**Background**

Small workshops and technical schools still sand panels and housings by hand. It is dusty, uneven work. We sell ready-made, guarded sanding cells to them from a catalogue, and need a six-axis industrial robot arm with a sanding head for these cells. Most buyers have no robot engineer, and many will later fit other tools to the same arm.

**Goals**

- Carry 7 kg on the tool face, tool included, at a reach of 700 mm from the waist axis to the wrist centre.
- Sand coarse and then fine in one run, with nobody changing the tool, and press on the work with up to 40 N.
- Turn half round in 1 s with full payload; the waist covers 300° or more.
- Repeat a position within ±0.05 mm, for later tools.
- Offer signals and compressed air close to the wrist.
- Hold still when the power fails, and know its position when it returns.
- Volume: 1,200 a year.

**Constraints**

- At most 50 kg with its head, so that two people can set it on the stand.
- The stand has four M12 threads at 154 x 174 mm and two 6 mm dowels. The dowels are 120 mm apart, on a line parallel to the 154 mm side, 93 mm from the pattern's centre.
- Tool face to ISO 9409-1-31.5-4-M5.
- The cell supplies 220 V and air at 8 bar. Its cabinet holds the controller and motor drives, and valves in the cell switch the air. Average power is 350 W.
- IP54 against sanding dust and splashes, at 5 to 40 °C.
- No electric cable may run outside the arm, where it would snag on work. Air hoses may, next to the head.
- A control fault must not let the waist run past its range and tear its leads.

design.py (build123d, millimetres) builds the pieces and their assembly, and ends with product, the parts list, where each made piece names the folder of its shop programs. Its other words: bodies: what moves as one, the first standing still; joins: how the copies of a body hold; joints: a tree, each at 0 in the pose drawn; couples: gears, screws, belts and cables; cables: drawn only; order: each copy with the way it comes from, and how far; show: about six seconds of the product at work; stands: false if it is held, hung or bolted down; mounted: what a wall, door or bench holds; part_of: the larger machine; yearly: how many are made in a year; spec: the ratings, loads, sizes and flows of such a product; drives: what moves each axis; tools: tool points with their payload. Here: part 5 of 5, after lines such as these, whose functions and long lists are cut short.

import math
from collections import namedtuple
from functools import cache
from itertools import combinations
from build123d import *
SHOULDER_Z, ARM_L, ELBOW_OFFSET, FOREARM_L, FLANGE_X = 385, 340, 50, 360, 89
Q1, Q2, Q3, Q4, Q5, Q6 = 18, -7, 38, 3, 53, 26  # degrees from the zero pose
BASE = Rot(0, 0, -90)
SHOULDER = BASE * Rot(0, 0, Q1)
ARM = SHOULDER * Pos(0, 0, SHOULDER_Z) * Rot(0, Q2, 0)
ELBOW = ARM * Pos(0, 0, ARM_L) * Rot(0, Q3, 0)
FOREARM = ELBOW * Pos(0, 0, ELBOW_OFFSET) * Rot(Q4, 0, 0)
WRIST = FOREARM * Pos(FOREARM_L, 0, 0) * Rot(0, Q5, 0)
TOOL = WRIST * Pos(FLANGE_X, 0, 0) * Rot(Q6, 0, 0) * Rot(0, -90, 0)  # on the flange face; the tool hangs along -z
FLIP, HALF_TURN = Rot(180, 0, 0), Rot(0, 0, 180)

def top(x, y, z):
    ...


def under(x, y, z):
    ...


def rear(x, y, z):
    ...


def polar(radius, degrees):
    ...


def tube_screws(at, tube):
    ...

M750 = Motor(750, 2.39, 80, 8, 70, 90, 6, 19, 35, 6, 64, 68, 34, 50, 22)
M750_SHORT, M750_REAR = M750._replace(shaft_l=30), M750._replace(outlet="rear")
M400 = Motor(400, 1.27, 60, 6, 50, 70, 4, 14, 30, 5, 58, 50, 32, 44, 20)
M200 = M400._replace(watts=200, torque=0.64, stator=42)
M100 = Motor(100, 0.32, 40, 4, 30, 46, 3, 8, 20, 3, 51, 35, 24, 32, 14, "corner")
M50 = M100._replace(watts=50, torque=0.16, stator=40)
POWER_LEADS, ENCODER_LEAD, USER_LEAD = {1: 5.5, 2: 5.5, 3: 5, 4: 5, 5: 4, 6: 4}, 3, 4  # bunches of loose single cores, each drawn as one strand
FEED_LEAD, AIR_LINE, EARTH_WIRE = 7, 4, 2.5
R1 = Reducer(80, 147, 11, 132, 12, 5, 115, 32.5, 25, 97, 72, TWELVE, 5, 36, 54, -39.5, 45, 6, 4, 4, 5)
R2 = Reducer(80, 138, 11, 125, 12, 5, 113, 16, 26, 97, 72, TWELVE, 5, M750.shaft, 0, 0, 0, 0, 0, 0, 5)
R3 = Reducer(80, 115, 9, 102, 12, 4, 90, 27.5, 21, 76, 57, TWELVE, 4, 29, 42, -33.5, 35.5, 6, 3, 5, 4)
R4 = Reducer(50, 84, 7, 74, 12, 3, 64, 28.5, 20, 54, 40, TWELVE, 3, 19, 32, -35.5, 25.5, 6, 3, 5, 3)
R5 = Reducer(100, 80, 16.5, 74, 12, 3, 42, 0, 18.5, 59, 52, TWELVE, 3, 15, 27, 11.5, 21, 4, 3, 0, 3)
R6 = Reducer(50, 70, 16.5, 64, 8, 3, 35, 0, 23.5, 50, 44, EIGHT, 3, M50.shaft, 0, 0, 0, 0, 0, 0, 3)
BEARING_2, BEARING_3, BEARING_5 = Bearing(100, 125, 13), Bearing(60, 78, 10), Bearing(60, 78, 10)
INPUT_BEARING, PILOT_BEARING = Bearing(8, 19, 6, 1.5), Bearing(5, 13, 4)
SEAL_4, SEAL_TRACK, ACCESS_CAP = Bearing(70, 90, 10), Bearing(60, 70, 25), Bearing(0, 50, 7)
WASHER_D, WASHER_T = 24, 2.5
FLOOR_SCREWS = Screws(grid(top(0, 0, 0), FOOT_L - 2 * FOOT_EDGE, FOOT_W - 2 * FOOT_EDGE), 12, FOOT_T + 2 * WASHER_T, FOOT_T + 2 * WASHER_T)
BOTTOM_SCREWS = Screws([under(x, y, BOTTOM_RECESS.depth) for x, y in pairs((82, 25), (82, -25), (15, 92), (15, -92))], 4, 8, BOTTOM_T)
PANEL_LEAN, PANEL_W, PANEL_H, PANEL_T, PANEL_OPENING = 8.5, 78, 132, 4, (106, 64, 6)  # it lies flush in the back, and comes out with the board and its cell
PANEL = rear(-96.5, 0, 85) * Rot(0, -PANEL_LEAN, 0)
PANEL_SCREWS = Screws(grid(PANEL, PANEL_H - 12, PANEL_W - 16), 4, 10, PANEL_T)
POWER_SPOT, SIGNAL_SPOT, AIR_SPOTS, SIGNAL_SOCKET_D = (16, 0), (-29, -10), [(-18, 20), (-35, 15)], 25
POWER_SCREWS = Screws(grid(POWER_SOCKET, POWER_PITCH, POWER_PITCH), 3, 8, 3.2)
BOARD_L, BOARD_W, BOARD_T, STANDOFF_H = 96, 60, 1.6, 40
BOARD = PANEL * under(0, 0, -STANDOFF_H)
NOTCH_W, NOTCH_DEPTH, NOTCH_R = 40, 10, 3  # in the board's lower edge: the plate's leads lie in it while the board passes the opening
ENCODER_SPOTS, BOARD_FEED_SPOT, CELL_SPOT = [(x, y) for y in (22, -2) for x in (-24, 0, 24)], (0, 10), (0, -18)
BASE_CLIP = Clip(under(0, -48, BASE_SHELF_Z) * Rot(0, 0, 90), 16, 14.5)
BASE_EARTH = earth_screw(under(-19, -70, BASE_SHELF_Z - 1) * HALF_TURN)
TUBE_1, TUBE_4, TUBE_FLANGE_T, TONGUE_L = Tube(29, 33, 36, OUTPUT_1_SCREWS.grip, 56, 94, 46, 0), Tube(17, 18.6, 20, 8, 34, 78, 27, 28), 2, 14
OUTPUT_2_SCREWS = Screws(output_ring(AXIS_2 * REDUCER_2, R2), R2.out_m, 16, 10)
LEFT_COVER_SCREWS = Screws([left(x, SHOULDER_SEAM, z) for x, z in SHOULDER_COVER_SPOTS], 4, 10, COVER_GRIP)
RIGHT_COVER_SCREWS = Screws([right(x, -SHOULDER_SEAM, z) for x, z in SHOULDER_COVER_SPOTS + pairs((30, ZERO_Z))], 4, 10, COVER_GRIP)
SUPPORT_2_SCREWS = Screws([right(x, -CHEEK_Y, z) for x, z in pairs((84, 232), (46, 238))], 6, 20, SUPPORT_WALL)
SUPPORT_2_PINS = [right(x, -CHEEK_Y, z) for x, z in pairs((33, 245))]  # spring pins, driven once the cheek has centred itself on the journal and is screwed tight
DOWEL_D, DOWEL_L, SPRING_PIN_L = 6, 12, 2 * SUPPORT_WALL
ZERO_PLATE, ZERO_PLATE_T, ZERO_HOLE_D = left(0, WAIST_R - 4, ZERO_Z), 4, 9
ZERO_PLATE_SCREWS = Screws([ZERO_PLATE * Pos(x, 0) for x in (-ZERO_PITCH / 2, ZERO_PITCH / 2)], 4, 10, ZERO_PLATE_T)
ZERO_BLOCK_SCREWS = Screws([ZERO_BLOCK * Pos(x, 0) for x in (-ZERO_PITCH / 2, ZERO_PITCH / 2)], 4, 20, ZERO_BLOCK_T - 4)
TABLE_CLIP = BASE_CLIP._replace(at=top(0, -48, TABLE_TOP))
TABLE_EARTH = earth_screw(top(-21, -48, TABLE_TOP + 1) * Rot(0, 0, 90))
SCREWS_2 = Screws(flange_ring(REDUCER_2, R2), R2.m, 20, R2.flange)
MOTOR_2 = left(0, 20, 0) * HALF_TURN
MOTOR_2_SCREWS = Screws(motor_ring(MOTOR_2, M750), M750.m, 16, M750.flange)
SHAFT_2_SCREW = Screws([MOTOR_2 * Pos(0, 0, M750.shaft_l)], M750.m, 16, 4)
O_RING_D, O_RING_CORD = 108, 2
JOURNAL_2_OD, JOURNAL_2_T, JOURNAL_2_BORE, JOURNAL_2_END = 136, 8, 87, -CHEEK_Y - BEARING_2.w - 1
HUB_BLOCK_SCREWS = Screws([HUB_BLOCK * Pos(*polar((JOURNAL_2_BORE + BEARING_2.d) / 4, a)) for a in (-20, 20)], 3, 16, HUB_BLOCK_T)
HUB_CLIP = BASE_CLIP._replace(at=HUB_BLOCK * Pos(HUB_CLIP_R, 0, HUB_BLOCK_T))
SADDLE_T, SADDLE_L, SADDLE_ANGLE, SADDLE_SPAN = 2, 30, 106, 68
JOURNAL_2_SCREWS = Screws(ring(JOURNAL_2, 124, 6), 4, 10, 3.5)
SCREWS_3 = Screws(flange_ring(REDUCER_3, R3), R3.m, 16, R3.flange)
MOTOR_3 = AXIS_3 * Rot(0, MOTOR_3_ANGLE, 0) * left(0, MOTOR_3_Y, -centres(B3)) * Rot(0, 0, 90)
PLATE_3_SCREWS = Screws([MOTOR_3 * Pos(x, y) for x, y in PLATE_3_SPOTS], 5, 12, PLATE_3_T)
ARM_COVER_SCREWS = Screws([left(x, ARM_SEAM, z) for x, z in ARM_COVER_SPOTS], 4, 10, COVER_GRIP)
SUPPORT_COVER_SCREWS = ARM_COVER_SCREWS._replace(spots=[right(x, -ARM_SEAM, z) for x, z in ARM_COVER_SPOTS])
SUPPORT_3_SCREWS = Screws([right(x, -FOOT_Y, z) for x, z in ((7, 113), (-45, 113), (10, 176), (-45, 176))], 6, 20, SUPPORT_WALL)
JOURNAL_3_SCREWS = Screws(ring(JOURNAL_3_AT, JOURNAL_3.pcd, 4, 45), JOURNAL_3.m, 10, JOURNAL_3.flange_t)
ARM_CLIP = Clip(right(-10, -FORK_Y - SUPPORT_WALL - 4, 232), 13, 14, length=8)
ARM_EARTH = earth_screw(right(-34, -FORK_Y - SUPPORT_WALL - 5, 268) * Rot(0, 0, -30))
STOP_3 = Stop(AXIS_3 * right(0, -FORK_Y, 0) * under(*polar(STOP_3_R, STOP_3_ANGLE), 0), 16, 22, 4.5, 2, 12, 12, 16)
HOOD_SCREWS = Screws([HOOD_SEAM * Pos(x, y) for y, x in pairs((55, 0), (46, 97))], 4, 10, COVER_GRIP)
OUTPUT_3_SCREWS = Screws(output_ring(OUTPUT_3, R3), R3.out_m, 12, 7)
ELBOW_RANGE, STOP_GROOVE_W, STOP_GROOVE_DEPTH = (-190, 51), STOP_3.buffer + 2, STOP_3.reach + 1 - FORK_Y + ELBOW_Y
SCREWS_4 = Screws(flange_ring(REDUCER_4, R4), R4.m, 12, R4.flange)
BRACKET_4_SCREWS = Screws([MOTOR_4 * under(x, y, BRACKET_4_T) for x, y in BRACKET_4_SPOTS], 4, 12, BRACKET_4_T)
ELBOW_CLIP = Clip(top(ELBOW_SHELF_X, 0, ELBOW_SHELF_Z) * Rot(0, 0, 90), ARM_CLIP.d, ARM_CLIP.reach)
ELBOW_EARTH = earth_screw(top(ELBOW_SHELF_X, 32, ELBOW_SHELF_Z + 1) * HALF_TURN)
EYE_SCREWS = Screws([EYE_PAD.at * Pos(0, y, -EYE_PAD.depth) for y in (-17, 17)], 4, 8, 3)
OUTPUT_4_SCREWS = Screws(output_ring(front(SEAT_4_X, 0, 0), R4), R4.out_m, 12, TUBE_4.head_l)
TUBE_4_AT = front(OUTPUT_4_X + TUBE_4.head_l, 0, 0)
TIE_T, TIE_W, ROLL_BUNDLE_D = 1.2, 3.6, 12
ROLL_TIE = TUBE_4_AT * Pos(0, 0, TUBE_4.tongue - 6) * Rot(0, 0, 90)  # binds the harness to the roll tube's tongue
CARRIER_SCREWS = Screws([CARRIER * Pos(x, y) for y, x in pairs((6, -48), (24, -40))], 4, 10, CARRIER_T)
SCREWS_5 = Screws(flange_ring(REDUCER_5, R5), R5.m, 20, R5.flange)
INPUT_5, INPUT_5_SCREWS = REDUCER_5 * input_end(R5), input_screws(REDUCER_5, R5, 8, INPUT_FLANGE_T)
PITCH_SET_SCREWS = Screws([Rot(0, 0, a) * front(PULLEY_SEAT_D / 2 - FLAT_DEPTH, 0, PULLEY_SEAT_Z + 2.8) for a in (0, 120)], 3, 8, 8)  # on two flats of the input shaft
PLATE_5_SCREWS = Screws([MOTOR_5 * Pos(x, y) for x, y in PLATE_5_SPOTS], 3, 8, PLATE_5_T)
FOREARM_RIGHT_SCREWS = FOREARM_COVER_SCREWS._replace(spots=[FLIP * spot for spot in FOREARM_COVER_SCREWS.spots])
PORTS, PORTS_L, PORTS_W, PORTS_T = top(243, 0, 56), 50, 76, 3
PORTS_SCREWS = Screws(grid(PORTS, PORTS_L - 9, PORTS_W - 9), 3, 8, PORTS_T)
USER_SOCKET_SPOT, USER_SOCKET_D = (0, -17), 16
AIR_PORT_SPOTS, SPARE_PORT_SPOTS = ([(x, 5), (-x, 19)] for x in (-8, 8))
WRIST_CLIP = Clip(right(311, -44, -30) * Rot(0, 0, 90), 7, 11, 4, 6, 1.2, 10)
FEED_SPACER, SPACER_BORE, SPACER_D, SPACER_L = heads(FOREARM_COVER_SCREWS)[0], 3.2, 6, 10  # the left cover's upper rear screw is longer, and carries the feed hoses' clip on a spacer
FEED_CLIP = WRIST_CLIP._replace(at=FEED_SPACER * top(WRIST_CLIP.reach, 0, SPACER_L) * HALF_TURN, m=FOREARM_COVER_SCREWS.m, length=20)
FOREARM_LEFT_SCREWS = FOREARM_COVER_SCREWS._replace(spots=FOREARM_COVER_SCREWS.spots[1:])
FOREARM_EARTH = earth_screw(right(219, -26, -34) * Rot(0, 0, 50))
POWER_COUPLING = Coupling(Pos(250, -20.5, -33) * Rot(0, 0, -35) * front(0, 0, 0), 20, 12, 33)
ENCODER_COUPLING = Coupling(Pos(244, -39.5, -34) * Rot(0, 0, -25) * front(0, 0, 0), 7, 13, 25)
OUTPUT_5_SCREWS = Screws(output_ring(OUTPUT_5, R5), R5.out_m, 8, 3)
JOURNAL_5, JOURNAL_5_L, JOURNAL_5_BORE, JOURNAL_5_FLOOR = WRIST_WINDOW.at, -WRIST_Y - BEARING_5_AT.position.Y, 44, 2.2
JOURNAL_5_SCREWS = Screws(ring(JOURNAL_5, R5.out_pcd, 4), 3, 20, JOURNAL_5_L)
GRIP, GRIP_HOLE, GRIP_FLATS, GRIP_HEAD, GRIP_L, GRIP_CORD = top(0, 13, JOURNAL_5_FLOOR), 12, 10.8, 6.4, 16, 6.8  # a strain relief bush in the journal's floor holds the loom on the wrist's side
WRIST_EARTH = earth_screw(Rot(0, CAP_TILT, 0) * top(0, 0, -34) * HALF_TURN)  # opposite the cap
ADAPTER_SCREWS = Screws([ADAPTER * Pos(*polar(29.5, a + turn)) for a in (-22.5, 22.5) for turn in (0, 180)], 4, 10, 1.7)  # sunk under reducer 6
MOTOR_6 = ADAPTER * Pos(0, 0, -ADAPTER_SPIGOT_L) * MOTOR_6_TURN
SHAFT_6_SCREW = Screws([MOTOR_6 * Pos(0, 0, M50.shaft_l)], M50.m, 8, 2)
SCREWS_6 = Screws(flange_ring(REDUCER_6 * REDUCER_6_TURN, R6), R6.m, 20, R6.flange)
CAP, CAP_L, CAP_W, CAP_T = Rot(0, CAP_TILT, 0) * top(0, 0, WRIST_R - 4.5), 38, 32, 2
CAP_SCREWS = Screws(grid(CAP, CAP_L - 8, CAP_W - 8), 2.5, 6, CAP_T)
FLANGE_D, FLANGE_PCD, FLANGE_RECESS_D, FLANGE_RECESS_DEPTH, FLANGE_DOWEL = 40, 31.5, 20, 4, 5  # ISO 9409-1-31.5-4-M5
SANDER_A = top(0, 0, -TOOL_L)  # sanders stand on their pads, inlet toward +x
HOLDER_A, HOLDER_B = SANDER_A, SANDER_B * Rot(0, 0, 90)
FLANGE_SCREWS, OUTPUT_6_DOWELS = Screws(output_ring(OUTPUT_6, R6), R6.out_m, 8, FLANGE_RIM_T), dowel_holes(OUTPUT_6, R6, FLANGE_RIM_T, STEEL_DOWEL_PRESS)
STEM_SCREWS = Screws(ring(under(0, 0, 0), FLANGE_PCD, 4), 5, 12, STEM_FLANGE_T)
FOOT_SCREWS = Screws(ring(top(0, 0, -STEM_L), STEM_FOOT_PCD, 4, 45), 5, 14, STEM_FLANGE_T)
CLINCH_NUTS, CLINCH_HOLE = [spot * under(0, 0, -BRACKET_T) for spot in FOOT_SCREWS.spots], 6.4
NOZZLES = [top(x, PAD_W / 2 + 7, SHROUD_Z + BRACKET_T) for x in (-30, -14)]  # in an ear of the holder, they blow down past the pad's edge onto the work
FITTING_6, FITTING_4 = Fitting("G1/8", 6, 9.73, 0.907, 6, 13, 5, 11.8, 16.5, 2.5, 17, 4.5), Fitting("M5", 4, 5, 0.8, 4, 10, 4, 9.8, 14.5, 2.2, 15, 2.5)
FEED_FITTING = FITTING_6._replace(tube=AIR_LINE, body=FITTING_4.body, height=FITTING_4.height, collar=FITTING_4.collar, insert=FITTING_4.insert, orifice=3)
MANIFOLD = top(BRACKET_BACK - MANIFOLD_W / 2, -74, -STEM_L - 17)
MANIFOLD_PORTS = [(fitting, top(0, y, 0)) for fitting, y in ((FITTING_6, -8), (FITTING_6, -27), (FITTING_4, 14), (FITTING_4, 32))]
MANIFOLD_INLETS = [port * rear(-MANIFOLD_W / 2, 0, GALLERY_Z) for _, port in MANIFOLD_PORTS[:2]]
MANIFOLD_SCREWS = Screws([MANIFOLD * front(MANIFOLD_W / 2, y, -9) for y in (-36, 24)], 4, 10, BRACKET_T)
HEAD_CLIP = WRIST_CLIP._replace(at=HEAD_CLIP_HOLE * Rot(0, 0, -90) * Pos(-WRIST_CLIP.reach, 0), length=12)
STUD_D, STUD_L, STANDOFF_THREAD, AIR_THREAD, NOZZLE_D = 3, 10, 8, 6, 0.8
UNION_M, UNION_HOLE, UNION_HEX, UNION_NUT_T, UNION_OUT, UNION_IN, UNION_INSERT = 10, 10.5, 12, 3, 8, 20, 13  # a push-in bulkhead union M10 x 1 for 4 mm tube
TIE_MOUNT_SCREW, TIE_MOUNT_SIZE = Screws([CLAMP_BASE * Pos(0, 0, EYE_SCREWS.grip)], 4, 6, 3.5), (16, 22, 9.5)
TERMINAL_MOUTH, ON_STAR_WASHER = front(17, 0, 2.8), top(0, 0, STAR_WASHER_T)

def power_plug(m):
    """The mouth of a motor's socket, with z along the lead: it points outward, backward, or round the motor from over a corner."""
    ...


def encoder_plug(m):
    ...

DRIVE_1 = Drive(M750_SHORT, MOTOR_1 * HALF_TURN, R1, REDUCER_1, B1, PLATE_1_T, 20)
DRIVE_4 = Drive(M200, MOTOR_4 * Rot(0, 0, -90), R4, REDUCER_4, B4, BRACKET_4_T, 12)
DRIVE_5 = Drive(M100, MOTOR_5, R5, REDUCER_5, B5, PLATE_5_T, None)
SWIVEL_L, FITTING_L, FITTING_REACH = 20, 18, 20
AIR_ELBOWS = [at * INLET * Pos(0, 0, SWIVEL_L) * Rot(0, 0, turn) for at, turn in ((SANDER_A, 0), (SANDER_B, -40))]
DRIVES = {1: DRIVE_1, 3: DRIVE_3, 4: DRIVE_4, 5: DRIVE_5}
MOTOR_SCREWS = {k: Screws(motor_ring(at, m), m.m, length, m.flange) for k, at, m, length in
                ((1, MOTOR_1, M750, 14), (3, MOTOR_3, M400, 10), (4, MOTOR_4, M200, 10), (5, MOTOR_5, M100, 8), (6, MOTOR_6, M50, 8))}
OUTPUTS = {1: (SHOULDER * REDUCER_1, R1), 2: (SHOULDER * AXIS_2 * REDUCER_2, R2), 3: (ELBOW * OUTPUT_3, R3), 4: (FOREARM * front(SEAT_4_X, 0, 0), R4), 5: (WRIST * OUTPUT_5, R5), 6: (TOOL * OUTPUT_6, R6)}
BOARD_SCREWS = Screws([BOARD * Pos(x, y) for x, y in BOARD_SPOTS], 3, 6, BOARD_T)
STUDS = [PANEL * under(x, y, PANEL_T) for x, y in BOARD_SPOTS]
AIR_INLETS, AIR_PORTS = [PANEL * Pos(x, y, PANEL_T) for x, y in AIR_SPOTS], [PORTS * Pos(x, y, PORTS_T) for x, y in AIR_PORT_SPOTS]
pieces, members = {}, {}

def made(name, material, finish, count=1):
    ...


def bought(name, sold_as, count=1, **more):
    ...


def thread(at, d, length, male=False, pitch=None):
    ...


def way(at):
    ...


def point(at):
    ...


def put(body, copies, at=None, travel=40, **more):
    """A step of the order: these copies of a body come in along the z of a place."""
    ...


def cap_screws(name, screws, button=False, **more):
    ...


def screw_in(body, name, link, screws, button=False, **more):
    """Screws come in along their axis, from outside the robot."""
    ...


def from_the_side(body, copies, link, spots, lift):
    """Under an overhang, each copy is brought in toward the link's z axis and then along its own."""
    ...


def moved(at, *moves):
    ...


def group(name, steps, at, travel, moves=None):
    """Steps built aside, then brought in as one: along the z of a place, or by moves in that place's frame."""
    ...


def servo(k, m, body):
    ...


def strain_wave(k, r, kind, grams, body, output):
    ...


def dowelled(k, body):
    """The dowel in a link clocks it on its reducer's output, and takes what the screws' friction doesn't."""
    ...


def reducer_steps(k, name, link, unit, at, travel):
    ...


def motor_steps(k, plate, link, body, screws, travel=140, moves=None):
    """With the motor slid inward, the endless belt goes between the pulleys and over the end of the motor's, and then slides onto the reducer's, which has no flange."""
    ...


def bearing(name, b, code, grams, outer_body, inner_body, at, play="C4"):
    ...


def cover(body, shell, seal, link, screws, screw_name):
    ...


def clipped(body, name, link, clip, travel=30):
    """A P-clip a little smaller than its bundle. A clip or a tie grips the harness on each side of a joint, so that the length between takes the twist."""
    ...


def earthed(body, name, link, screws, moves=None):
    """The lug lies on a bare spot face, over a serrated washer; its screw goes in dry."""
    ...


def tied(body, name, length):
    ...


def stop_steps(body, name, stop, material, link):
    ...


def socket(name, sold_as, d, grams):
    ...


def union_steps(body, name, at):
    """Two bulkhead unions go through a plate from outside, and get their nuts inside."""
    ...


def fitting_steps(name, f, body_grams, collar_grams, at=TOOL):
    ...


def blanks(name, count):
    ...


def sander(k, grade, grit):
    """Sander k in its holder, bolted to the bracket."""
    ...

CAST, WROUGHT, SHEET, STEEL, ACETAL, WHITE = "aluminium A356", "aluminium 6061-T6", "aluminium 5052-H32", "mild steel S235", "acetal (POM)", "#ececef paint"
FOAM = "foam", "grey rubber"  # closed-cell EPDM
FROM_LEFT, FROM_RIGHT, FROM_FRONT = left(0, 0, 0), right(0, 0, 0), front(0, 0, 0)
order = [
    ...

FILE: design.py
    *group("upper arm", [
        put("upper arm", made("Upper arm", CAST, WHITE)),
        {**servo(2, M750_REAR, "upper arm"), "from": way(ARM * FROM_RIGHT), "travel": 150},
        screw_in("upper arm", "Motor 2 screw", ARM, MOTOR_2_SCREWS),
        put("upper arm", bought("O ring", f"ORING {O_RING_D}x{O_RING_CORD}"), ARM * FROM_LEFT, 80),
        {**strain_wave(2, R2, "high-torque cup unit 32", 3100, "upper arm", "shoulder"), "from": way(ARM * FROM_LEFT), "travel": 80},
        screw_in("upper arm", "Reducer 2 screw", ARM, SCREWS_2),
        screw_in("motor 2 rotor", "Shaft 2 screw", ARM, SHAFT_2_SCREW),
        put("upper arm", made("Shoulder journal", WROUGHT, "aluminium"), ARM * FROM_RIGHT, 70),
        screw_in("upper arm", "Journal 2 screw", ARM, JOURNAL_2_SCREWS)], ARM * FROM_RIGHT, 230),
    screw_in("shoulder", "Output 2 screw", SHOULDER, OUTPUT_2_SCREWS),
    *group("shoulder support", [put("shoulder", made("Shoulder support", CAST, WHITE)), bearing("Bearing 2", BEARING_2, 6820, 310, "shoulder", "upper arm", ARM * FROM_LEFT)], ARM * FROM_RIGHT, 80),
    screw_in("shoulder", "Shoulder support screw", SHOULDER, SUPPORT_2_SCREWS, finish="zinc steel"),
    put("shoulder", bought("Shoulder dowel", f"slotted roll pin ISO 8752, {DOWEL_D} x {SPRING_PIN_L}", len(SUPPORT_2_PINS), material="steel", finish="blackened steel"), ARM * FROM_RIGHT, 70),
    put("upper arm", bought("Hub saddle", f"self-adhesive rubber strip {SADDLE_T} thick, EPDM", material="rubber", finish="black rubber"), ARM * FROM_RIGHT, 40),
    put("upper arm", made("Hub clip block", STEEL, "zinc steel"), ARM * FROM_RIGHT, 50),
    screw_in("upper arm", "Hub block screw", ARM, HUB_BLOCK_SCREWS),
    *clipped("upper arm", "Hub", ARM, HUB_CLIP),
    *reducer_steps(3, "Elbow", ARM, strain_wave(3, R3, "hollow unit 25", 2100, "upper arm", "elbow"), ARM * FROM_RIGHT, 210),
    screw_in("upper arm", "Reducer 3 screw", ARM, SCREWS_3),
    *motor_steps(3, "Elbow motor plate", ARM, "upper arm", PLATE_3_SCREWS),
    *group("elbow", [put("elbow", made("Elbow", CAST, WHITE)), dowelled(3, "elbow")], ARM * FROM_RIGHT, 160),
    screw_in("elbow", "Output 3 screw", ELBOW, OUTPUT_3_SCREWS),
    bearing("Bearing 3", BEARING_3, 6812, 105, "elbow", "upper arm", ARM * FROM_RIGHT),
    put("upper arm", bought("Arm dowel", f"ISO2338 {DOWEL_D}x{DOWEL_L}", 2), ARM * FROM_RIGHT, 30),
    *group("arm support", [
        put("upper arm", made("Arm support", CAST, WHITE)),
        *stop_steps("upper arm", "Elbow stop", STOP_3, "structural steel S355", ARM)], ARM * FROM_RIGHT, 70),
    screw_in("upper arm", "Arm support screw", ARM, SUPPORT_3_SCREWS, finish="zinc steel"),
    put("upper arm", made("Elbow journal", WROUGHT, "aluminium"), ARM * FROM_RIGHT, 60),
    screw_in("upper arm", "Journal 3 screw", ARM, JOURNAL_3_SCREWS),
    put("upper arm", made("Elbow sleeve", ACETAL, "white plastic"), ARM * FROM_RIGHT, 60),
    *clipped("upper arm", "Arm", ARM, ARM_CLIP),
    *earthed("upper arm", "Arm", ARM, ARM_EARTH),
    *clipped("elbow", "Elbow", ELBOW, ELBOW_CLIP),
    *earthed("elbow", "Elbow", ELBOW, ELBOW_EARTH),
    *reducer_steps(4, "Roll", ELBOW, strain_wave(4, R4, "hollow unit 17", 1000, "elbow", "forearm"), ELBOW * FROM_FRONT, 100),
    screw_in("elbow", "Reducer 4 screw", ELBOW, SCREWS_4),
    *motor_steps(4, "Roll motor bracket", ELBOW, "elbow", BRACKET_4_SCREWS, moves=[(0, 0, -32), (0, -90, 0)]),
    put("elbow", bought("Roll seal", "rotary shaft seal 70 x 90 x 10, type AS with dust lip, nbr", material="rubber NBR", finish="black rubber", grams=45), ELBOW * FROM_FRONT, 20),
    *group("forearm", [
        put("forearm", made("Forearm", CAST, WHITE)),
        dowelled(4, "forearm"),
        bearing("Bearing 5", BEARING_5, 6812, 105, "forearm", "wrist", FOREARM * FROM_RIGHT),
        put("forearm", bought("Seal track", "inner ring IR {} x {} x {}, hardened and plunge-ground".format(*SEAL_TRACK), material="hardened steel, 60 HRC", finish="ground steel"), FOREARM * rear(0, 0, 0), 30)], ELBOW * FROM_FRONT, 40),
    put("forearm", cap_screws("Output 4 screw", OUTPUT_4_SCREWS), path=moved(FOREARM, (42, 0, 0), (0, -80, 0))),
    put("forearm", made("Roll tube", WROUGHT, "aluminium"), ELBOW * FROM_FRONT, 310),
    put("forearm", cap_screws("Roll tube screw", tube_screws(TUBE_4_AT, TUBE_4)), path=moved(FOREARM, (42, 0, 0), (0, -80, 0))),
    tied("forearm", "Roll", 100),
    *earthed("forearm", "Forearm", FOREARM, FOREARM_EARTH),
    put("forearm", bought("Access cap", f"sealing end cap {ACCESS_CAP.od} x {ACCESS_CAP.w}, nbr on steel", material="rubber NBR", finish="black rubber", grams=12), FOREARM * FROM_FRONT, 120),
    *group("wrist", [
        put("wrist", made("Wrist", CAST, WHITE)),
        dowelled(5, "wrist"),
        bearing("Pilot bearing", PILOT_BEARING, 695, 2.4, "wrist", "reducer 5 input", WRIST * FROM_LEFT, "CN"),
        *earthed("wrist", "Wrist", WRIST, WRIST_EARTH, [(9, 0, 28), (90, 0, 0)])], WRIST * FROM_FRONT, 120),
    *group("reducer 5", [
        strain_wave(5, R5, "flat hat unit 17", 420, "forearm", "wrist"),
        put("reducer 5 input", made("Pitch input shaft", "steel C45", "bright steel"), FOREARM * FROM_LEFT, 30),
        screw_in("reducer 5 input", "Input shaft screw", FOREARM, INPUT_5_SCREWS),
        *group("carrier", [  # it goes onto the shaft by a sleeve on the inner ring, with the shaft's other end on the anvil
            put("forearm", made("Pitch carrier", STEEL, "blackened steel")),
            bearing("Input bearing", INPUT_BEARING, "F698", 8, "forearm", "reducer 5 input", FOREARM * FROM_RIGHT)], FOREARM * FROM_LEFT, 30),
        screw_in("forearm", "Reducer 5 screw", FOREARM, SCREWS_5, True),
        put("reducer 5 input", made("Pitch pulley", WROUGHT, "aluminium"), FOREARM * FROM_LEFT, 12),
        *(put("reducer 5 input", [copy], FOREARM * INPUT_5 * spot, 14)
          for copy, spot in zip(bought("Pulley 5 screw", f"ISO4026 M{PITCH_SET_SCREWS.m}x{PITCH_SET_SCREWS.length}", 2), PITCH_SET_SCREWS.spots))], FOREARM * FROM_LEFT, 40),
    screw_in("forearm", "Carrier screw", FOREARM, CARRIER_SCREWS),
    put("wrist", cap_screws("Output 5 screw", OUTPUT_5_SCREWS, True), WRIST * FROM_RIGHT, 85),
    put("wrist", made("Wrist journal", WROUGHT, "aluminium"), WRIST * FROM_RIGHT, 40),
    screw_in("wrist", "Journal 5 screw", WRIST, JOURNAL_5_SCREWS, True),
    *motor_steps(5, "Pitch motor plate", FOREARM, "forearm", PLATE_5_SCREWS),
    *group("flange drive", [  # the wrist's loom is plugged onto it, and drawn back through the journal as it goes in
        servo(6, M50, "wrist"),
        put("wrist", made("Motor adapter", "steel C45", "blackened steel"), WRIST * FROM_FRONT, 30),
        screw_in("wrist", "Motor 6 screw", WRIST, MOTOR_SCREWS[6])], WRIST * FROM_FRONT, 100),
    screw_in("wrist", "Adapter screw", WRIST, ADAPTER_SCREWS, True),
    {**strain_wave(6, R6, "hat unit 14", 410, "wrist", "flange"), "from": way(WRIST * FROM_FRONT), "travel": 30},
    screw_in("wrist", "Reducer 6 screw", WRIST, SCREWS_6, finish="zinc steel"),
    screw_in("motor 6 rotor", "Shaft 6 screw", WRIST, SHAFT_6_SCREW),
    put("wrist", bought("Wrist strain relief", f"strain relief bushing, hole {GRIP_HOLE} x {GRIP_FLATS}, round cord {GRIP_CORD}", material="PA6", finish="black plastic", grams=1.4), WRIST * FROM_RIGHT, 30),
    *clipped("forearm", "Wrist", FOREARM, WRIST_CLIP),
    put("forearm", bought("Motor 6 coupling", "latching wire-to-wire connector pair, 8 poles at 4.2 mm, each in its own keyed chamber, 600 V 9 A", material="PA6", finish="white plastic", grams=8), in_place="threaded"),
    put("forearm", bought("Encoder 6 coupling", "latching wire-to-wire connector pair, 8 poles at 2.5 mm, keyed, 50 V 2 A", material="PBT", finish="black plastic", grams=3), in_place="threaded"),
    *group("flange", [
        put("flange", made("Tool flange", "steel C45", "blackened steel")),
        dowelled(6, "flange"),
        put("flange", bought("Flange dowel", f"ISO2338 {FLANGE_DOWEL}x{2 * FLANGE_DOWEL}"), TOOL * FLIP, 12)], WRIST * FROM_FRONT, 10),
    screw_in("flange", "Output 6 screw", TOOL, FLANGE_SCREWS),
    put("wrist", made("Cap seal", *FOAM), WRIST * CAP, 20),
    put("wrist", made("Wrist cap", SHEET, WHITE), WRIST * CAP, 20),
    screw_in("wrist", "Cap screw", WRIST, CAP_SCREWS, True, finish="zinc steel"),
    put("forearm", made("Port seal", *FOAM), FOREARM, 10),
    *group("ports", [
        put("forearm", made("Port plate", SHEET, "aluminium")),
        put("forearm", socket("User socket", "circular panel socket M16, 12 poles, 2 A", USER_SOCKET_D, 25), FOREARM, 15),
        *union_steps("forearm", "Air port", FOREARM),
        put("forearm", blanks("Port blank", len(SPARE_PORT_SPOTS)), FOREARM, 15)], FOREARM, 30),
    screw_in("forearm", "Port plate screw", FOREARM, PORTS_SCREWS, finish="zinc steel"),
    put("base", made("Panel seal", *FOAM), BASE * PANEL, 20),
    *group("panel", [
        put("base", made("Connector plate", STEEL, "zinc steel")),
        put("base", bought("Clinch stud", f"STUD M{STUD_D}x{STUD_L}", len(STUDS)), BASE * PANEL, 15),
        put("base", bought("Power socket", "circular box receptacle MIL-DTL-5015 28-21, 37 crimp contacts, 500 V 13 A", material="aluminium", finish="nickel", grams=85), BASE * PANEL, 15),
        screw_in("base", "Receptacle screw", BASE, POWER_SCREWS, finish="zinc steel"),
        put("base", socket("Signal socket", "circular panel socket M25, 28 poles, 2 A", SIGNAL_SOCKET_D, 60), BASE * PANEL, 15),
        *union_steps("base", "Air inlet", BASE * PANEL),
        put("base", bought("Standoff", f"hexagon standoff M3 x {STANDOFF_H}, female-female, 5.5 across flats, brass", len(STUDS), material="brass", finish="brass",
                           threads=[thread(end, STUD_D, STANDOFF_THREAD) for end in (FLIP, top(0, 0, STANDOFF_H))]), BASE * BOARD, 10),
        put("base", made("Battery board", "FR4", "green"), BASE * BOARD, 10),
        screw_in("base", "Board screw", BASE, BOARD_SCREWS)], BASE * PANEL, 80),
    screw_in("base", "Panel screw", BASE, PANEL_SCREWS, finish="zinc steel"),
    put("base", made("Bottom seal", *FOAM), BASE * FLIP, 10),
    put("base", made("Bottom plate", STEEL, "zinc steel"), BASE * FLIP, 10),
    screw_in("base", "Bottom screw", BASE, BOTTOM_SCREWS, True),
    put("shoulder", made("Zero block", STEEL, "zinc steel"), ARM * FROM_RIGHT, 30),
    screw_in("shoulder", "Zero block screw", SHOULDER, ZERO_BLOCK_SCREWS),
    put("shoulder", made("Zero plate", STEEL, "zinc steel"), ARM * FROM_LEFT, 15),
    screw_in("shoulder", "Zero plate screw", SHOULDER, ZERO_PLATE_SCREWS, True),
    put("shoulder", bought("Zero bung", f"rubber bung for a {ZERO_HOLE_D} mm hole", material="rubber", finish="black rubber"), ARM * FROM_LEFT, 10),
    put("elbow", made("Clamp base", STEEL, "zinc steel"), ELBOW, 15),
    screw_in("elbow", "Clamp base screw", ELBOW, EYE_SCREWS, finish="zinc steel"),
    put("elbow", bought("Hose saddle", "nylon saddle mount for ties to 7.6 wide, 22 x 16, M4", material="PA6", finish="white plastic"), ELBOW, 15),
    screw_in("elbow", "Hose saddle screw", ELBOW, TIE_MOUNT_SCREW, True, finish="zinc steel"),
    *cover("shoulder", "Left shoulder cover-1", "Left shoulder gasket-1", SHOULDER, LEFT_COVER_SCREWS, "Left cover screw"),
    *cover("shoulder", "Right shoulder cover-1", "Right shoulder gasket-1", SHOULDER, RIGHT_COVER_SCREWS, "Right cover screw"),
    *cover("upper arm", "Left arm cover-1", "Arm gasket-1", ARM, ARM_COVER_SCREWS, "Left arm cover screw"),
    *cover("upper arm", "Right arm cover-1", "Arm gasket-2", ARM, SUPPORT_COVER_SCREWS, "Right arm cover screw"),
    *cover("elbow", "Elbow hood-1", "Hood gasket-1", ELBOW, HOOD_SCREWS, "Hood screw"),
    *cover("forearm", "Forearm cover-1", "Forearm gasket-1", FOREARM, FOREARM_LEFT_SCREWS, "Left forearm screw"),
    put("forearm", bought("Feed clip spacer", f"aluminium round spacer M{FEED_CLIP.m} x {SPACER_L}, plain, outside {SPACER_D}", material="aluminium", finish="aluminium", grams=0.55), FOREARM * FEED_SPACER, 15),
    *clipped("forearm", "Feed", FOREARM, FEED_CLIP),
    *cover("forearm", "Forearm cover-2", "Forearm gasket-2", FOREARM, FOREARM_RIGHT_SCREWS, "Right forearm screw"),
    *from_the_side("base", bought("Floor washer", f"hardened washer 13 x {WASHER_D} with split lock washer", 4, material="steel", finish="zinc steel"), BASE, FLOOR_SCREWS.spots, 1),
    *from_the_side("base", bought("Floor screw", "socket head anchor bolt M12, drawn down to the stand's face", 4, material="steel", finish="zinc steel", hosted=True, threads=[thread(Pos(), FLOOR_SCREWS.m, FLOOR_SCREWS.length, True)]), BASE, FLOOR_SCREWS.spots, FLOOR_SCREWS.length + 0.2),
    *group("stem", [
        put("flange", made("Sander bracket", SHEET, "aluminium")),
        put("flange", bought("Clinch nut", f"CLINCH M{FOOT_SCREWS.m}", len(CLINCH_NUTS)), TOOL * FLIP, 5),
        put("flange", made("Tool stem", WROUGHT, "aluminium"), TOOL, 10),
        *from_the_side("flange", cap_screws("Bracket screw", FOOT_SCREWS, finish="zinc steel"), TOOL, FOOT_SCREWS.spots, FOOT_SCREWS.length + 1),
        put("flange", made("Air manifold", WROUGHT, "aluminium"), TOOL * rear(0, 0, 0), 15),
        put("flange", blanks("Gallery plug", 1), TOOL * FROM_LEFT, 10),
        *fitting_steps("Sander fitting", FITTING_6, 14.1, 0.26),
        *fitting_steps("Nozzle fitting", FITTING_4, 7.6, 0.14),
        *fitting_steps("Feed fitting", FEED_FITTING, 12.9, 0.14, TOOL * rear(0, 0, 0)),
        *clipped("flange", "Head", TOOL, HEAD_CLIP),
        put("flange", bought("Head clip nut", f"ISO10511 M{HEAD_CLIP.m}", finish="zinc steel"), TOOL * FROM_FRONT, 10),
        screw_in("flange", "Manifold screw", TOOL, MANIFOLD_SCREWS, finish="zinc steel")], TOOL * FLIP, 20),
    *from_the_side("flange", cap_screws("Stem screw", STEM_SCREWS, finish="zinc steel"), TOOL, STEM_SCREWS.spots, STEM_SCREWS.length + 1),
    *sander(0, "Coarse", 120),
    *sander(1, "Fine", 400),
]

# name, the links it joins, its place, its range from the zero pose, the angle as drawn, rated and peak N m, degrees a second
AXES = [("waist", "base", "shoulder", SHOULDER, (-170, 170), Q1, 118, 304, 355),
        ("shoulder", "shoulder", "upper arm", ARM * FROM_LEFT, (-100, 135), Q2, 134, 304, 355),
        ("elbow", "upper arm", "elbow", ELBOW * FROM_LEFT, ELBOW_RANGE, Q3, 63, 137, 355),
        ("roll", "elbow", "forearm", FOREARM * FROM_FRONT, (-200, 200), Q4, 16, 34, 480),
        ("pitch", "forearm", "wrist", WRIST * FROM_LEFT, (-120, 120), Q5, 16, 34, 435),
        ("flange", "wrist", "flange", WRIST * FROM_FRONT, (-360, 360), Q6, 5.4, 18, 705)]
joints, couples, drives = [], [], []
for k, (name, on, moves, at, (low, high), drawn, rated, peak, speed), link, reducer in zip(range(1, 7), AXES, (BASE, ARM, ARM, ELBOW, FOREARM, WRIST), (R1, R2, R3, R4, R5, R6)):
    hinge = lambda joint, body, moving, place: {"name": joint, "type": "hinge", "on": body, "moves": moving, "at": point(place), "axis": way(at)}
    rotor, gear = f"motor {k} rotor", [f"Reducer {k} wave generator-1", f"Reducer {k} output-1"]
    joints.append({**hinge(name, on, moves, at), "range": [low - drawn, high - drawn]})
    if k in DRIVES:
        shaft = f"reducer {k} input"
        joints += [hinge(shaft, on, shaft, at), hinge(rotor, on, rotor, link * DRIVES[k].motor_at)]
        wheel = {1: "Waist", 3: "Elbow", 4: "Roll", 5: "Pitch"}[k] + " pulley-1"
        couples += [{"follows": shaft, "drive": name, "ratio": -reducer.ratio, "between": gear, "unit": True},
                    {"follows": rotor, "drive": shaft, "between": [f"Motor {k} pulley-1", wheel], "belt": f"Belt {k}-1"}]
    else:  # motor 2 rides in the upper arm, and so turns the other way
        joints.append(hinge(rotor, moves if k == 2 else on, rotor, at))
        couples.append({"follows": rotor, "drive": name, "ratio": reducer.ratio * (1 if k == 2 else -1), "between": gear, "unit": True})
    drives.append({"joint": name, "by": [f"Motor {k} stator-1", f"Motor {k} rotor-1"], "rated": rated, "peak": peak, "speed": speed, "brake": True})

GRADES = "Coarse", "Fine"
JOINS = {"press": [("Roll seal-1", "Elbow-1"), ("Access cap-1", "Forearm-1"), ("Stop buffer-1", "Stop pin-1"), ("Flange dowel-1", "Tool flange-1"),
                   ("Seal track-1", "Forearm-1"), ("Elbow stop buffer-1", "Elbow stop pin-1"), ("Zero bung-1", "Zero plate-1"),
                   *((f"Output {k} dowel-1", f"{link}-1") for k, link in zip(OUTPUTS, ("Shoulder", "Shoulder", "Elbow", "Forearm", "Wrist", "Tool flange"))),
                   ("Bearing 2 outer ring-1", "Shoulder support-1"), ("Bearing 3 outer ring-1", "Elbow-1"), ("Bearing 5 outer ring-1", "Forearm-1"),
                   ("Pilot bearing outer ring-1", "Wrist-1"), ("Input bearing outer ring-1", "Pitch carrier-1"), ("Input bearing inner ring-1", "Pitch input shaft-1"),
                   *((f"{grade} sander exhaust-1", f"{grade} sander housing-1") for grade in GRADES),
                   *((f"{name} dowel-{k}", casting) for name, casting in (("Shoulder", "Shoulder-1"), ("Arm", "Upper arm-1")) for k in (1, 2)),
                   *((f"Clinch {name}-{k}", sheet) for name, sheet in (("stud", "Connector plate-1"), ("nut", "Sander bracket-1")) for k in (1, 2, 3, 4))],
         "glue": [("Hub saddle-1", "Motor 2 brake-1"), ("Stop pin-1", "Base-1"), ("Elbow stop pin-1", "Arm support-1"), ("Dome arch gasket-1", "Cable dome-1"),  # on metal, a retaining compound that a puller breaks
                  ("Bearing 2 inner ring-1", "Shoulder journal-1"), ("Bearing 3 inner ring-1", "Elbow journal-1"), ("Bearing 5 inner ring-1", "Wrist journal-1"),
                  *((f"{grade} sander facing-1", f"{grade} sander pad-1") for grade in GRADES)],
         "snap": [("Elbow sleeve-1", "Elbow journal-1"), ("Wrist strain relief-1", "Wrist journal-1")],
         "tie": [("Roll tie-1", "Roll tube-1"), *((f"Lever tie-{k + 1}", f"{grade} sander housing-1") for k, grade in enumerate(GRADES))]}

# ---------------------------------------------------------------- electrics and air
# The controller stands in its own cabinet, with the six servo drivers, the brake outputs, two valve outputs and the stop button, which drops the drivers' contactors and both valves.
# Motor rails: a fused driver with overload trip for each motor, 3 x 220 V, through the power socket and that motor's orange lead: four ETFE cores and a brake pair in a loose copper braid.
#   Motors 1 and 2: 4.2 A, 12.6 A for a second, 0.75 mm2. Motor 3: 2.6 A and 7.8 A, 0.5 mm2. Motor 4: 1.6 A and 4.8 A, 0.5 mm2. Motors 5 and 6: 1 A and 3.5 A, 0.25 mm2.
#   In motor 6's coupling the earth and the braid stand between the three phases and the brake pair.
# Brake rail: 24 V, 1.8 A in all, an output for each brake, through the power socket and the pair in the same lead.
# The power socket's 37 contacts of 13 A: 18 phases, 12 brake wires, 6 motor earths and the frame's earth.
# Earth: 1.5 mm2 from the power socket from lug to lug in base, turntable, upper arm, elbow, forearm and wrist.
# Encoder rail: 5 V, 0.6 A, and an RS-485 pair for each encoder, through the signal socket to the battery board, and from there by the green leads.
# Backup rail: 3.6 V, 0.6 mA at most, from the cell on the battery board to the six encoders' turn counters. A supercapacitor holds them while the cell is changed.
# User line: 24 V, 2 A in all, 12 cores of 0.14 mm2 from the signal socket to the user socket.
# Air: two lines of soft PA12 tube, 4 x 2.9, fed with 8 bar, from the base's inlets to the ports on the forearm, and from there as feed hoses to the manifold.
# The sanders' levers are tied down. Each sander has its own line, and a normally closed 3/2 valve in the cell ahead of the base's inlet: only the working one runs,
#   and a stop or a power cut vents both. The blue tubes run with the coarse sander, and blow the dust off the work beside its pad.
LINKS = {"base": BASE, "shoulder": SHOULDER, "upper arm": ARM, "elbow": ELBOW, "forearm": FOREARM, "wrist": WRIST, "flange": TOOL}
X, Y, Z = Vector(1, 0, 0), Vector(0, 1, 0), Vector(0, 0, 1)

# The harness: the earlier a lead stands here, the further it goes. The leads are drawn in with their crimped contacts, which then latch into the plugs' shells.
# It has no sheaths: through each joint its fine-stranded ETFE cores, 0.8 to 1.6 thick, lie loose and greased, with a bow of slack, so that they bend round each other and none is wrung.
# Cores and air lines are robot grade, rated for torsion: 180 degrees either way in 200 mm.
# Within the links it is laced, and at each breakout, so the earth lugs take no pull; the lacing is left off
LEADS = {"power 6": POWER_LEADS[6], "encoder 6": ENCODER_LEAD, "earth": EARTH_WIRE, "power 5": POWER_LEADS[5], "encoder 5": ENCODER_LEAD, "user": USER_LEAD, "air 1": AIR_LINE, "air 2": AIR_LINE,
         **{f"{kind} {k}": d for k in (4, 3, 2) for kind, d in (("power", POWER_LEADS[k]), ("encoder", ENCODER_LEAD))}}
Station = namedtuple("Station", "body leads at heading across fanned", defaults=[False])  # leads: how many are still in the harness; fanned: they lie in one row round motor 2


def in_clip(body, leads, clip, sense):
    return [Station(body, leads, (clip.at * Pos(0, end * clip.width / 2, clip.d / 2 + clip.wall)).position, clip.at.y_axis.direction * sense, clip.at.z_axis.direction) for end in (-sense, sense)]


def in_hub(y, radius, rise):
    at = Rot(0, -SADDLE_ANGLE, 0)
    return Station("upper arm", 12, (at * Pos(radius, y, 0)).position, (at * Pos(rise, 1, 0)).position, X, True)


# Its bow behind the board lets the connector plate come out by 100 for a new cell, its loop in the right cheek pays out what axis 2 winds round motor 2, and its sag in the elbow what axis 4 twists up.
ON_SADDLE = JOURNAL_2_BORE / 2 - 3
LANES = {"feed": (0, -16), "user": (1, -10), "power 3": (1, -5), "power 4": (0, -5), "power 2": (1, 0.5), "power 5": (0, 0.5), "power 1": (1, 6), "power 6": (0, 6),
         "earth": (0, 10), "air 2": (1, 14), "air 1": (0, 17)}  # row and place of each lead in the board's notch
LANE_ROWS = [top(NOTCH_DEPTH - BOARD_L / 2 - below, 0, behind) for below, behind in ((4.5, 6), (10.5, 3))]
BEHIND_BOARD = [Station("base", 14, (-24, -53, 108), (-0.7, -0.7, 0), -X)]
FROM_NOTCH = [Station("base", 14, (-16, -12, 73), (0.1, -0.4, 0.9), -X), *BEHIND_BOARD]
BASE_BOW = [Station("base", 14, (-53, -60, 68), (0.1, 0.1, -1), -X)]
IN_BASE = [*in_clip("base", 14, BASE_CLIP, -1), Station("base", 14, (36, -28, 70), (-0.1, 0.7, 0.7), (1, 0.6, -0.6)), Station("base", 14, (0, 0, 144), Z, X + Y), Station("shoulder", 14, (0, 0, 228), Z, Y)]
IN_SHOULDER = [*in_clip("shoulder", 14, TABLE_CLIP, -1), Station("shoulder", 14, (-20, -93, 257), (-0.9, -0.3, -0.1), Z), Station("shoulder", 14, (-48, -102, 289), (0.2, 0.1, 1), X),
               Station("shoulder", 14, (-8, -98, 306), (0.9, 0.1, -0.3), -Z), Station("shoulder", 14, (36, -96, 330), (0.3, 0, 1), -X),
               *(s._replace(across=-X) for s in in_clip("upper arm", 14, HUB_CLIP, 1)), in_hub(-70, ON_SADDLE, 0), in_hub(-60, ON_SADDLE, 0), in_hub(-42, ON_SADDLE + 8, 0.8),
               Station("upper arm", 10, (-21, -14, 96), (0, 0, 1), Y), Station("upper arm", 10, (-18, -43, 136), (0, -1, 0.2), Z), *in_clip("upper arm", 10, ARM_CLIP, 1)]
IN_ARM = [Station("upper arm", 10, (0, -102, 310), (0, 0, 1), -Y), Station("upper arm", 10, (0, -76, ARM_L - 2), Y, Z), Station("elbow", 10, (0, -50, 0), Y, Z),
          Station("elbow", 10, (-28, -18, 0), (-0.9, 0.4, 0), Z), Station("elbow", 10, (-63, -4, 24), (0, 0.2, 1), X)]
# The lacing ends at the elbow's clip, where motor 4's leads break out. From there through the sag and the roll tube to the roll tie nothing holds the leads: that whole length takes axis 4's twist.
IN_ELBOW = [*in_clip("elbow", 10, ELBOW_CLIP, -1), Station("elbow", 8, (42, 0, ELBOW_OFFSET - 45), X, Z), Station("elbow", 8, (108, 0, ELBOW_OFFSET), X, Z),
            Station("forearm", 8, ROLL_TIE.position + X * TIE_W, X, Z)]
HARNESS = IN_BASE + IN_SHOULDER + IN_ARM + IN_ELBOW
# The wrist's loom: from its clip it coils once round axis 5 in the right cheek, and goes through the strain relief in the journal.
WRIST_LOOP = [Station("forearm", 3, (FOREARM_L + x, y, z), heading, -Y) for x, y, z, heading in ((0, -49, -34, X), (33, -49, 0, Z), (1, -50, 32, -X), (-25, -51, 9, -Z), (-6, -52, -5, (1, 0.1, 0.4)))]
TO_WRIST = [*in_clip("forearm", 3, WRIST_CLIP, -1), *WRIST_LOOP, *(Station("wrist", 3, (JOURNAL_5 * GRIP * Pos(0, 0, z)).position, Y, X) for z in (GRIP_HEAD, 3 + GRIP_HEAD - GRIP_L))]
BEHIND_MOTOR_6 = [Station("wrist", 3, (-18, -14, 22), (-1, 0.3, 0.1), Y), Station("wrist", 3, (-34, -8, 0), (0, 0.2, -1), Y)]
WRAP, WRAP_D = Edge.make_three_point_arc((62, -72, -1), (30, -90, -8), (-12, -102, -18)), 15  # spiral wrap round the head's four tubes; its turns are drawn closed
IN_WRAP = [Station("flange", 4, WRAP @ share, WRAP % share, Z) for share in (0, 0.5, 1)]
# Between their two clips the feed hoses stand out to the left in a free loop, which pays out what axes 5 and 6 wind up
FEED_LOOP = [*in_clip("forearm", 2, FEED_CLIP, -1), Station("forearm", 2, (202, 113, -58), (-0.2, 0.8, -0.6), Z), Station("forearm", 2, (281, 225, -80), (1, -0.1, 0.3), Z),
             Station("wrist", 2, (44, 146, -38), (0.2, -1, 0.2), -X), *in_clip("flange", 2, HEAD_CLIP, -1)]


def via(body, at, heading):
    link = LINKS[body]
    return [body, point(link * Pos(at)), way(link * Location(Plane((0, 0, 0), z_dir=heading)))]


@cache
def bundle(sizes):
    """Where round leads of these diameters lie when they are bound together, as complex numbers."""
    spots = [complex(*polar(3 * math.sqrt(k + 0.5), 137.5 * k + 90)) for k in range(len(sizes))]
    for _ in range(300):
        rim = max(abs(spot) + d / 2 for spot, d in zip(spots, sizes)) - 0.2
        spots = [spot * min(1, (rim - d / 2) / abs(spot)) for spot, d in zip(spots, sizes)]
        for j, k in 3 * list(combinations(range(len(sizes)), 2)):
            gap = spots[k] - spots[j]
            push = gap * max(0, (sizes[j] + sizes[k]) / 2 / abs(gap) - 1) / 2
            spots[j], spots[k] = spots[j] - push, spots[k] + push
    return spots


def in_station(k, s, sizes):
    spots, heading = bundle(sizes[:s.leads]), Vector(s.heading)
    if s.fanned:
        along = sum(math.copysign(sizes[j] / 2, spots[k].real - spot.real) for j, spot in enumerate(spots) if j != k)
        return via(s.body, *(Vector(v).rotate(Axis.Y, -math.degrees(along / ON_SADDLE)) for v in (s.at, heading)))
    return via(s.body, Plane(s.at, heading.cross(Vector(s.across)).cross(heading), heading).from_local_coords((spots[k].real, spots[k].imag, 0)), heading)


def strand(name, stations):
    k = list(LEADS).index(name)
    return [in_station(k, s, tuple(LEADS.values())) for s in stations if k < s.leads]


def leaving(body, at):
    return via(body, at.position, at.z_axis.direction)


def entering(body, at):
    return via(body, at.position, -at.z_axis.direction)


def cable(d, finish, *through):
    return {"d": d, "finish": finish, "through": list(through)}


def from_panel(spot, x=0, y=0):
    return leaving("base", PANEL * under(spot[0] + x, spot[1] + y, PANEL_T - 12))


def in_notch(name):
    row, y = LANES[name]
    return leaving("base", BOARD * LANE_ROWS[row] * Pos(0, -y))


def from_power_socket(name, x=0, y=0):
    """Down between the plate and the board, and through the board's notch."""
    row, lane = LANES[name]
    notch = (PANEL.inverse() * BOARD * LANE_ROWS[row]).position
    r = (PANEL_T - 12 - notch.Z) / 2
    straight = [PANEL * rear(along, across, notch.Z + r) for along, across in ((POWER_SPOT[0] + x - r, y), (notch.X + r, lane))]
    return [from_panel(POWER_SPOT, x, y), *(leaving("base", at) for at in straight), in_notch(name)]


def hose(k, finish, start, bends):
    """A tube of the sanding head: all four run in one wrap over the second sander and down into the manifold."""
    fitting, port = MANIFOLD_PORTS[k]
    wrapped = [in_station(k, s, tuple(f.tube for f, _ in MANIFOLD_PORTS)) for s in IN_WRAP]
    pushed_in = [entering("flange", at) for at in (MANIFOLD * port * Pos(0, 0, fitting.height + fitting.collar - depth) for depth in (0, fitting.insert))]
    return cable(fitting.tube, finish, leaving("flange", start), *(via("flange", *bend) for bend in bends), *wrapped, *pushed_in)


def air_line(name, inlet, port):
    """It is pushed to its stop in the inner collets of both bulkhead unions."""
    stop, mouth = under(0, 0, UNION_INSERT - UNION_IN), under(0, 0, -UNION_IN)
    return cable(AIR_LINE, "blue plastic", leaving("base", inlet * stop), leaving("base", inlet * mouth), in_notch(name), *strand(name, FROM_NOTCH + BASE_BOW + HARNESS),
                 entering("forearm", port * mouth), entering("forearm", port * stop))


def feed_hose(k, arch, bends):
    """From a port on the forearm to an inlet of the manifold. It is pushed to its stop in both collets, and leaves them straight."""
    out = [leaving("forearm", AIR_PORTS[k] * Pos(0, 0, UNION_OUT + z)) for z in (-UNION_INSERT, 2 * AIR_LINE)]
    loop = [in_station(1 - k, s, (AIR_LINE, AIR_LINE)) for s in FEED_LOOP]
    pushed_in = [entering("flange", MANIFOLD * MANIFOLD_INLETS[k] * Pos(0, 0, FEED_FITTING.height + FEED_FITTING.collar + z)) for z in (2 * AIR_LINE, -FEED_FITTING.insert)]
    return cable(AIR_LINE, "white plastic", *out, via("forearm", *arch), *loop, *(via("flange", *bend) for bend in bends), *pushed_in)


# body, motor and its place, and the last bends of the power and the encoder lead; motor 1's lie in a loop over the bottom plate, which lets the connector plate come out
MOTOR_LEADS = {1: ("base", M750, DRIVE_1.motor_at, [((-24, -23, 30), (0, -1, -0.5)), ((-3, -48, 22), X), ((16, -24, 25), (-0.3, 1, 0.2))],
                   [((-24, -35, 36), (0, -0.5, -0.9)), ((3, -62, 13), X), ((25, -36, 13), (-0.3, 1, 0))]),
               2: ("upper arm", M750_REAR, MOTOR_2, [((-10, -98, 37), (-1, 0, -0.3))], [((14, -101, 33), (-1, -0.2, 0))]),
               3: ("upper arm", M400, MOTOR_3, [], []),
               4: ("elbow", M200, DRIVE_4.motor_at, [((20, -28, 54), (0.4, -0.9, 0.3)), ((28, -49, 74), (0.1, 0, 1))], [((2, -26, 56), (0.4, -0.9, 0.3)), ((12, -42, 76), (0.2, 0, 1))]),
               5: ("forearm", M100, DRIVE_5.motor_at, [((236, -16, -8), (0.5, -0.7, -0.5)), ((260, -34, -22), (1, -0.2, -0.1))], [((234, -26, -5), (0.4, -0.9, -0.3)), ((260, -47, -20), (1, -0.2, -0.1))]),
               6: ("wrist", M50, MOTOR_6, [((-7, -2, 22), (-0.3, 1, 0.1))], [((-18, -6, 19), (-0.5, 1, 0.2))])}
cables = []
for k, (body, motor, at, power_bends, encoder_bends) in MOTOR_LEADS.items():
    kinds = [("power", POWER_LEADS[k], "orange plastic", from_power_socket(f"power {k}", *polar(8, 60 * k + 60)), FROM_NOTCH, power_bends, power_plug(motor)),
             ("encoder", ENCODER_LEAD, "green plastic", [leaving("base", BOARD * top(*ENCODER_SPOTS[k - 1], BOARD_T))], BEHIND_BOARD, encoder_bends, encoder_plug(motor))]
    for (kind, d, finish, start, first, bends, mouth), coupled in zip(kinds, (POWER_COUPLING, ENCODER_COUPLING)):
        trunk = [*start, *(strand(f"{kind} {k}", first + BASE_BOW + HARNESS) if k > 1 else [])]
        if k == 6:  # the wrist's loom goes on from the couplings, and plugs into the motor
            cables.append(cable(d, finish, *trunk, entering("forearm", coupled.at * FLIP)))
            trunk = [leaving("forearm", coupled.at * Pos(0, 0, coupled.length)), *strand(f"{kind} {k}", TO_WRIST)]
        cables.append(cable(d, finish, *trunk, *(via(body, *bend) for bend in bends), entering(body, at * mouth)))

start = from_power_socket("earth")
for body, stations, bends, screws in (("base", FROM_NOTCH + BASE_BOW, [], BASE_EARTH), ("shoulder", IN_BASE, [("base", (-46, -58, 50), (0, 1, -0.3))], TABLE_EARTH),
                                      ("upper arm", IN_SHOULDER, [("shoulder", (-12, -22, 260), (0.9, 0, 0.4))], ARM_EARTH), ("elbow", IN_ARM, [("upper arm", (-4, -88, 269), (0.2, -0.3, 0.9))], ELBOW_EARTH),
                                      ("forearm", IN_ELBOW, [("elbow", (-58, 18, 47), (0, -1, 0.1))], FOREARM_EARTH),
                                      ("wrist", TO_WRIST + BEHIND_MOTOR_6, [("forearm", (243, -42, -20), (0.5, -0.8, -0.5)), ("forearm", (270, -52, -24), (1, 0, -0.1))], WRIST_EARTH)):
    lug = screws.spots[0] * ON_STAR_WASHER * TERMINAL_MOUTH
    cables.append(cable(EARTH_WIRE, "#b8c832 plastic", *start, *(via(*bend) for bend in bends), *strand("earth", stations), entering(body, lug)))
    start = [leaving(body, lug)]

SANDER_PORTS = [at * rear(8 - FITTING_REACH, 0, FITTING_L) for at in AIR_ELBOWS]
cables += [
    cable(FEED_LEAD, "grey plastic", from_panel(SIGNAL_SPOT, 0, -4), in_notch("feed"), via("base", (-27, -13, 74), (-0.15, 0.15, 1)), entering("base", BOARD * top(*BOARD_FEED_SPOT, BOARD_T))),
    cable(USER_LEAD, "grey plastic", from_panel(SIGNAL_SPOT, 0, 4), in_notch("user"), *strand("user", FROM_NOTCH + BASE_BOW + HARNESS), entering("forearm", PORTS * under(*USER_SOCKET_SPOT, PORTS_T - 12))),
    *(air_line(f"air {k + 1}", inlet, port) for k, (inlet, port) in enumerate(zip(AIR_INLETS, AIR_PORTS))),
    feed_hose(0, ((232, 26, 99), (-0.2, 1, 0.2)), [((-87, -16, -91), (-0.8, -0.6, 0)), ((-126, -57, -83), (0, -1, 0.3))]),
    feed_hose(1, ((240, 37, 99), (-0.6, 1, 0.1)), [((-89, -11, -91), (-0.8, -0.6, 0)), ((-134, -73, -82), (0.1, -1, 0.2))]),
    hose(0, "black rubber", SANDER_PORTS[0], [((98, -6, -21), (-0.1, -0.45, 0.9)), ((84, -42, 1), (-0.5, -0.85, 0.15))]),
    hose(1, "black rubber", SANDER_PORTS[1], [((16, -50, 29), (0.64, 0.77, 0)), ((42, -33, 25), (1, 0.1, -0.3)), ((70, -48, 11), (0.4, -0.8, -0.5))]),
    hose(2, "#1f8fe0 plastic", HOLDER_A * NOZZLES[0] * Pos(0, 0, 3), [((0, 45, -43), (1, 0, 0.8)), ((56, 33, -13), (0.8, -0.5, 0.5)), ((82, -22, 9), (0, -1, 0.1))]),
    hose(3, "#1f8fe0 plastic", HOLDER_A * NOZZLES[1] * Pos(0, 0, 3), [((10, 41, -45), (0.8, -0.2, 0.9)), ((52, 17, -13), (0.7, -0.6, 0.45)), ((78, -30, 6), (0.1, -1, 0.15))]),
    cable(WRAP_D, "black plastic", *(via(s.body, s.at, s.heading) for s in IN_WRAP)),
]

product = {
    "name": "Six-axis industrial robot arm, 7 kg, 700 mm, with a twin sanding head",
    "yearly": 1200,
    "pieces": pieces,
    "bodies": members,
    "joins": [[a, b, kind] for kind, joined in JOINS.items() for a, b in joined],
    "joints": joints,
    "couples": couples,
    "drives": drives,
    "tools": [{"on": "Coarse sander facing-1", "at": point(TOOL * SANDER_A), "payload_kg": 5.3}],  # 7 kg on the flange, less the head's 1.7
    "cables": cables,
    "order": order,
    "show": [{"move": {"waist": -50, "shoulder": 45, "elbow": -25, "pitch": -14, "roll": -3}, "seconds": 1.2},
             {"move": {"waist": 40, "flange": 90}, "seconds": 1.4, "steady": True},
             {"move": {"shoulder": 62, "elbow": -55, "pitch": -1}, "seconds": 0.6},
             {"move": {"waist": -50, "flange": 0}, "seconds": 1.4, "steady": True},
             {"move": {"shoulder": 25, "elbow": -20, "roll": 87, "pitch": -100, "flange": -26}, "seconds": 1.2},
             {"move": {"waist": 130}, "seconds": 1.4, "steady": True},
             {"move": {"waist": 0, "shoulder": 0, "elbow": 0, "roll": 0, "pitch": 0, "flange": 0}, "seconds": 1.2}],
    "stands": False,
    "mounted": ["Base-1"],
    "part_of": "sanding cell, to whose stand it is bolted",
    "spec": {"grams": 41700, "volts": 220, "watts": 350, "ip": 54, "mates": [["Tool flange-1", "PCD 31.5"]]},
}
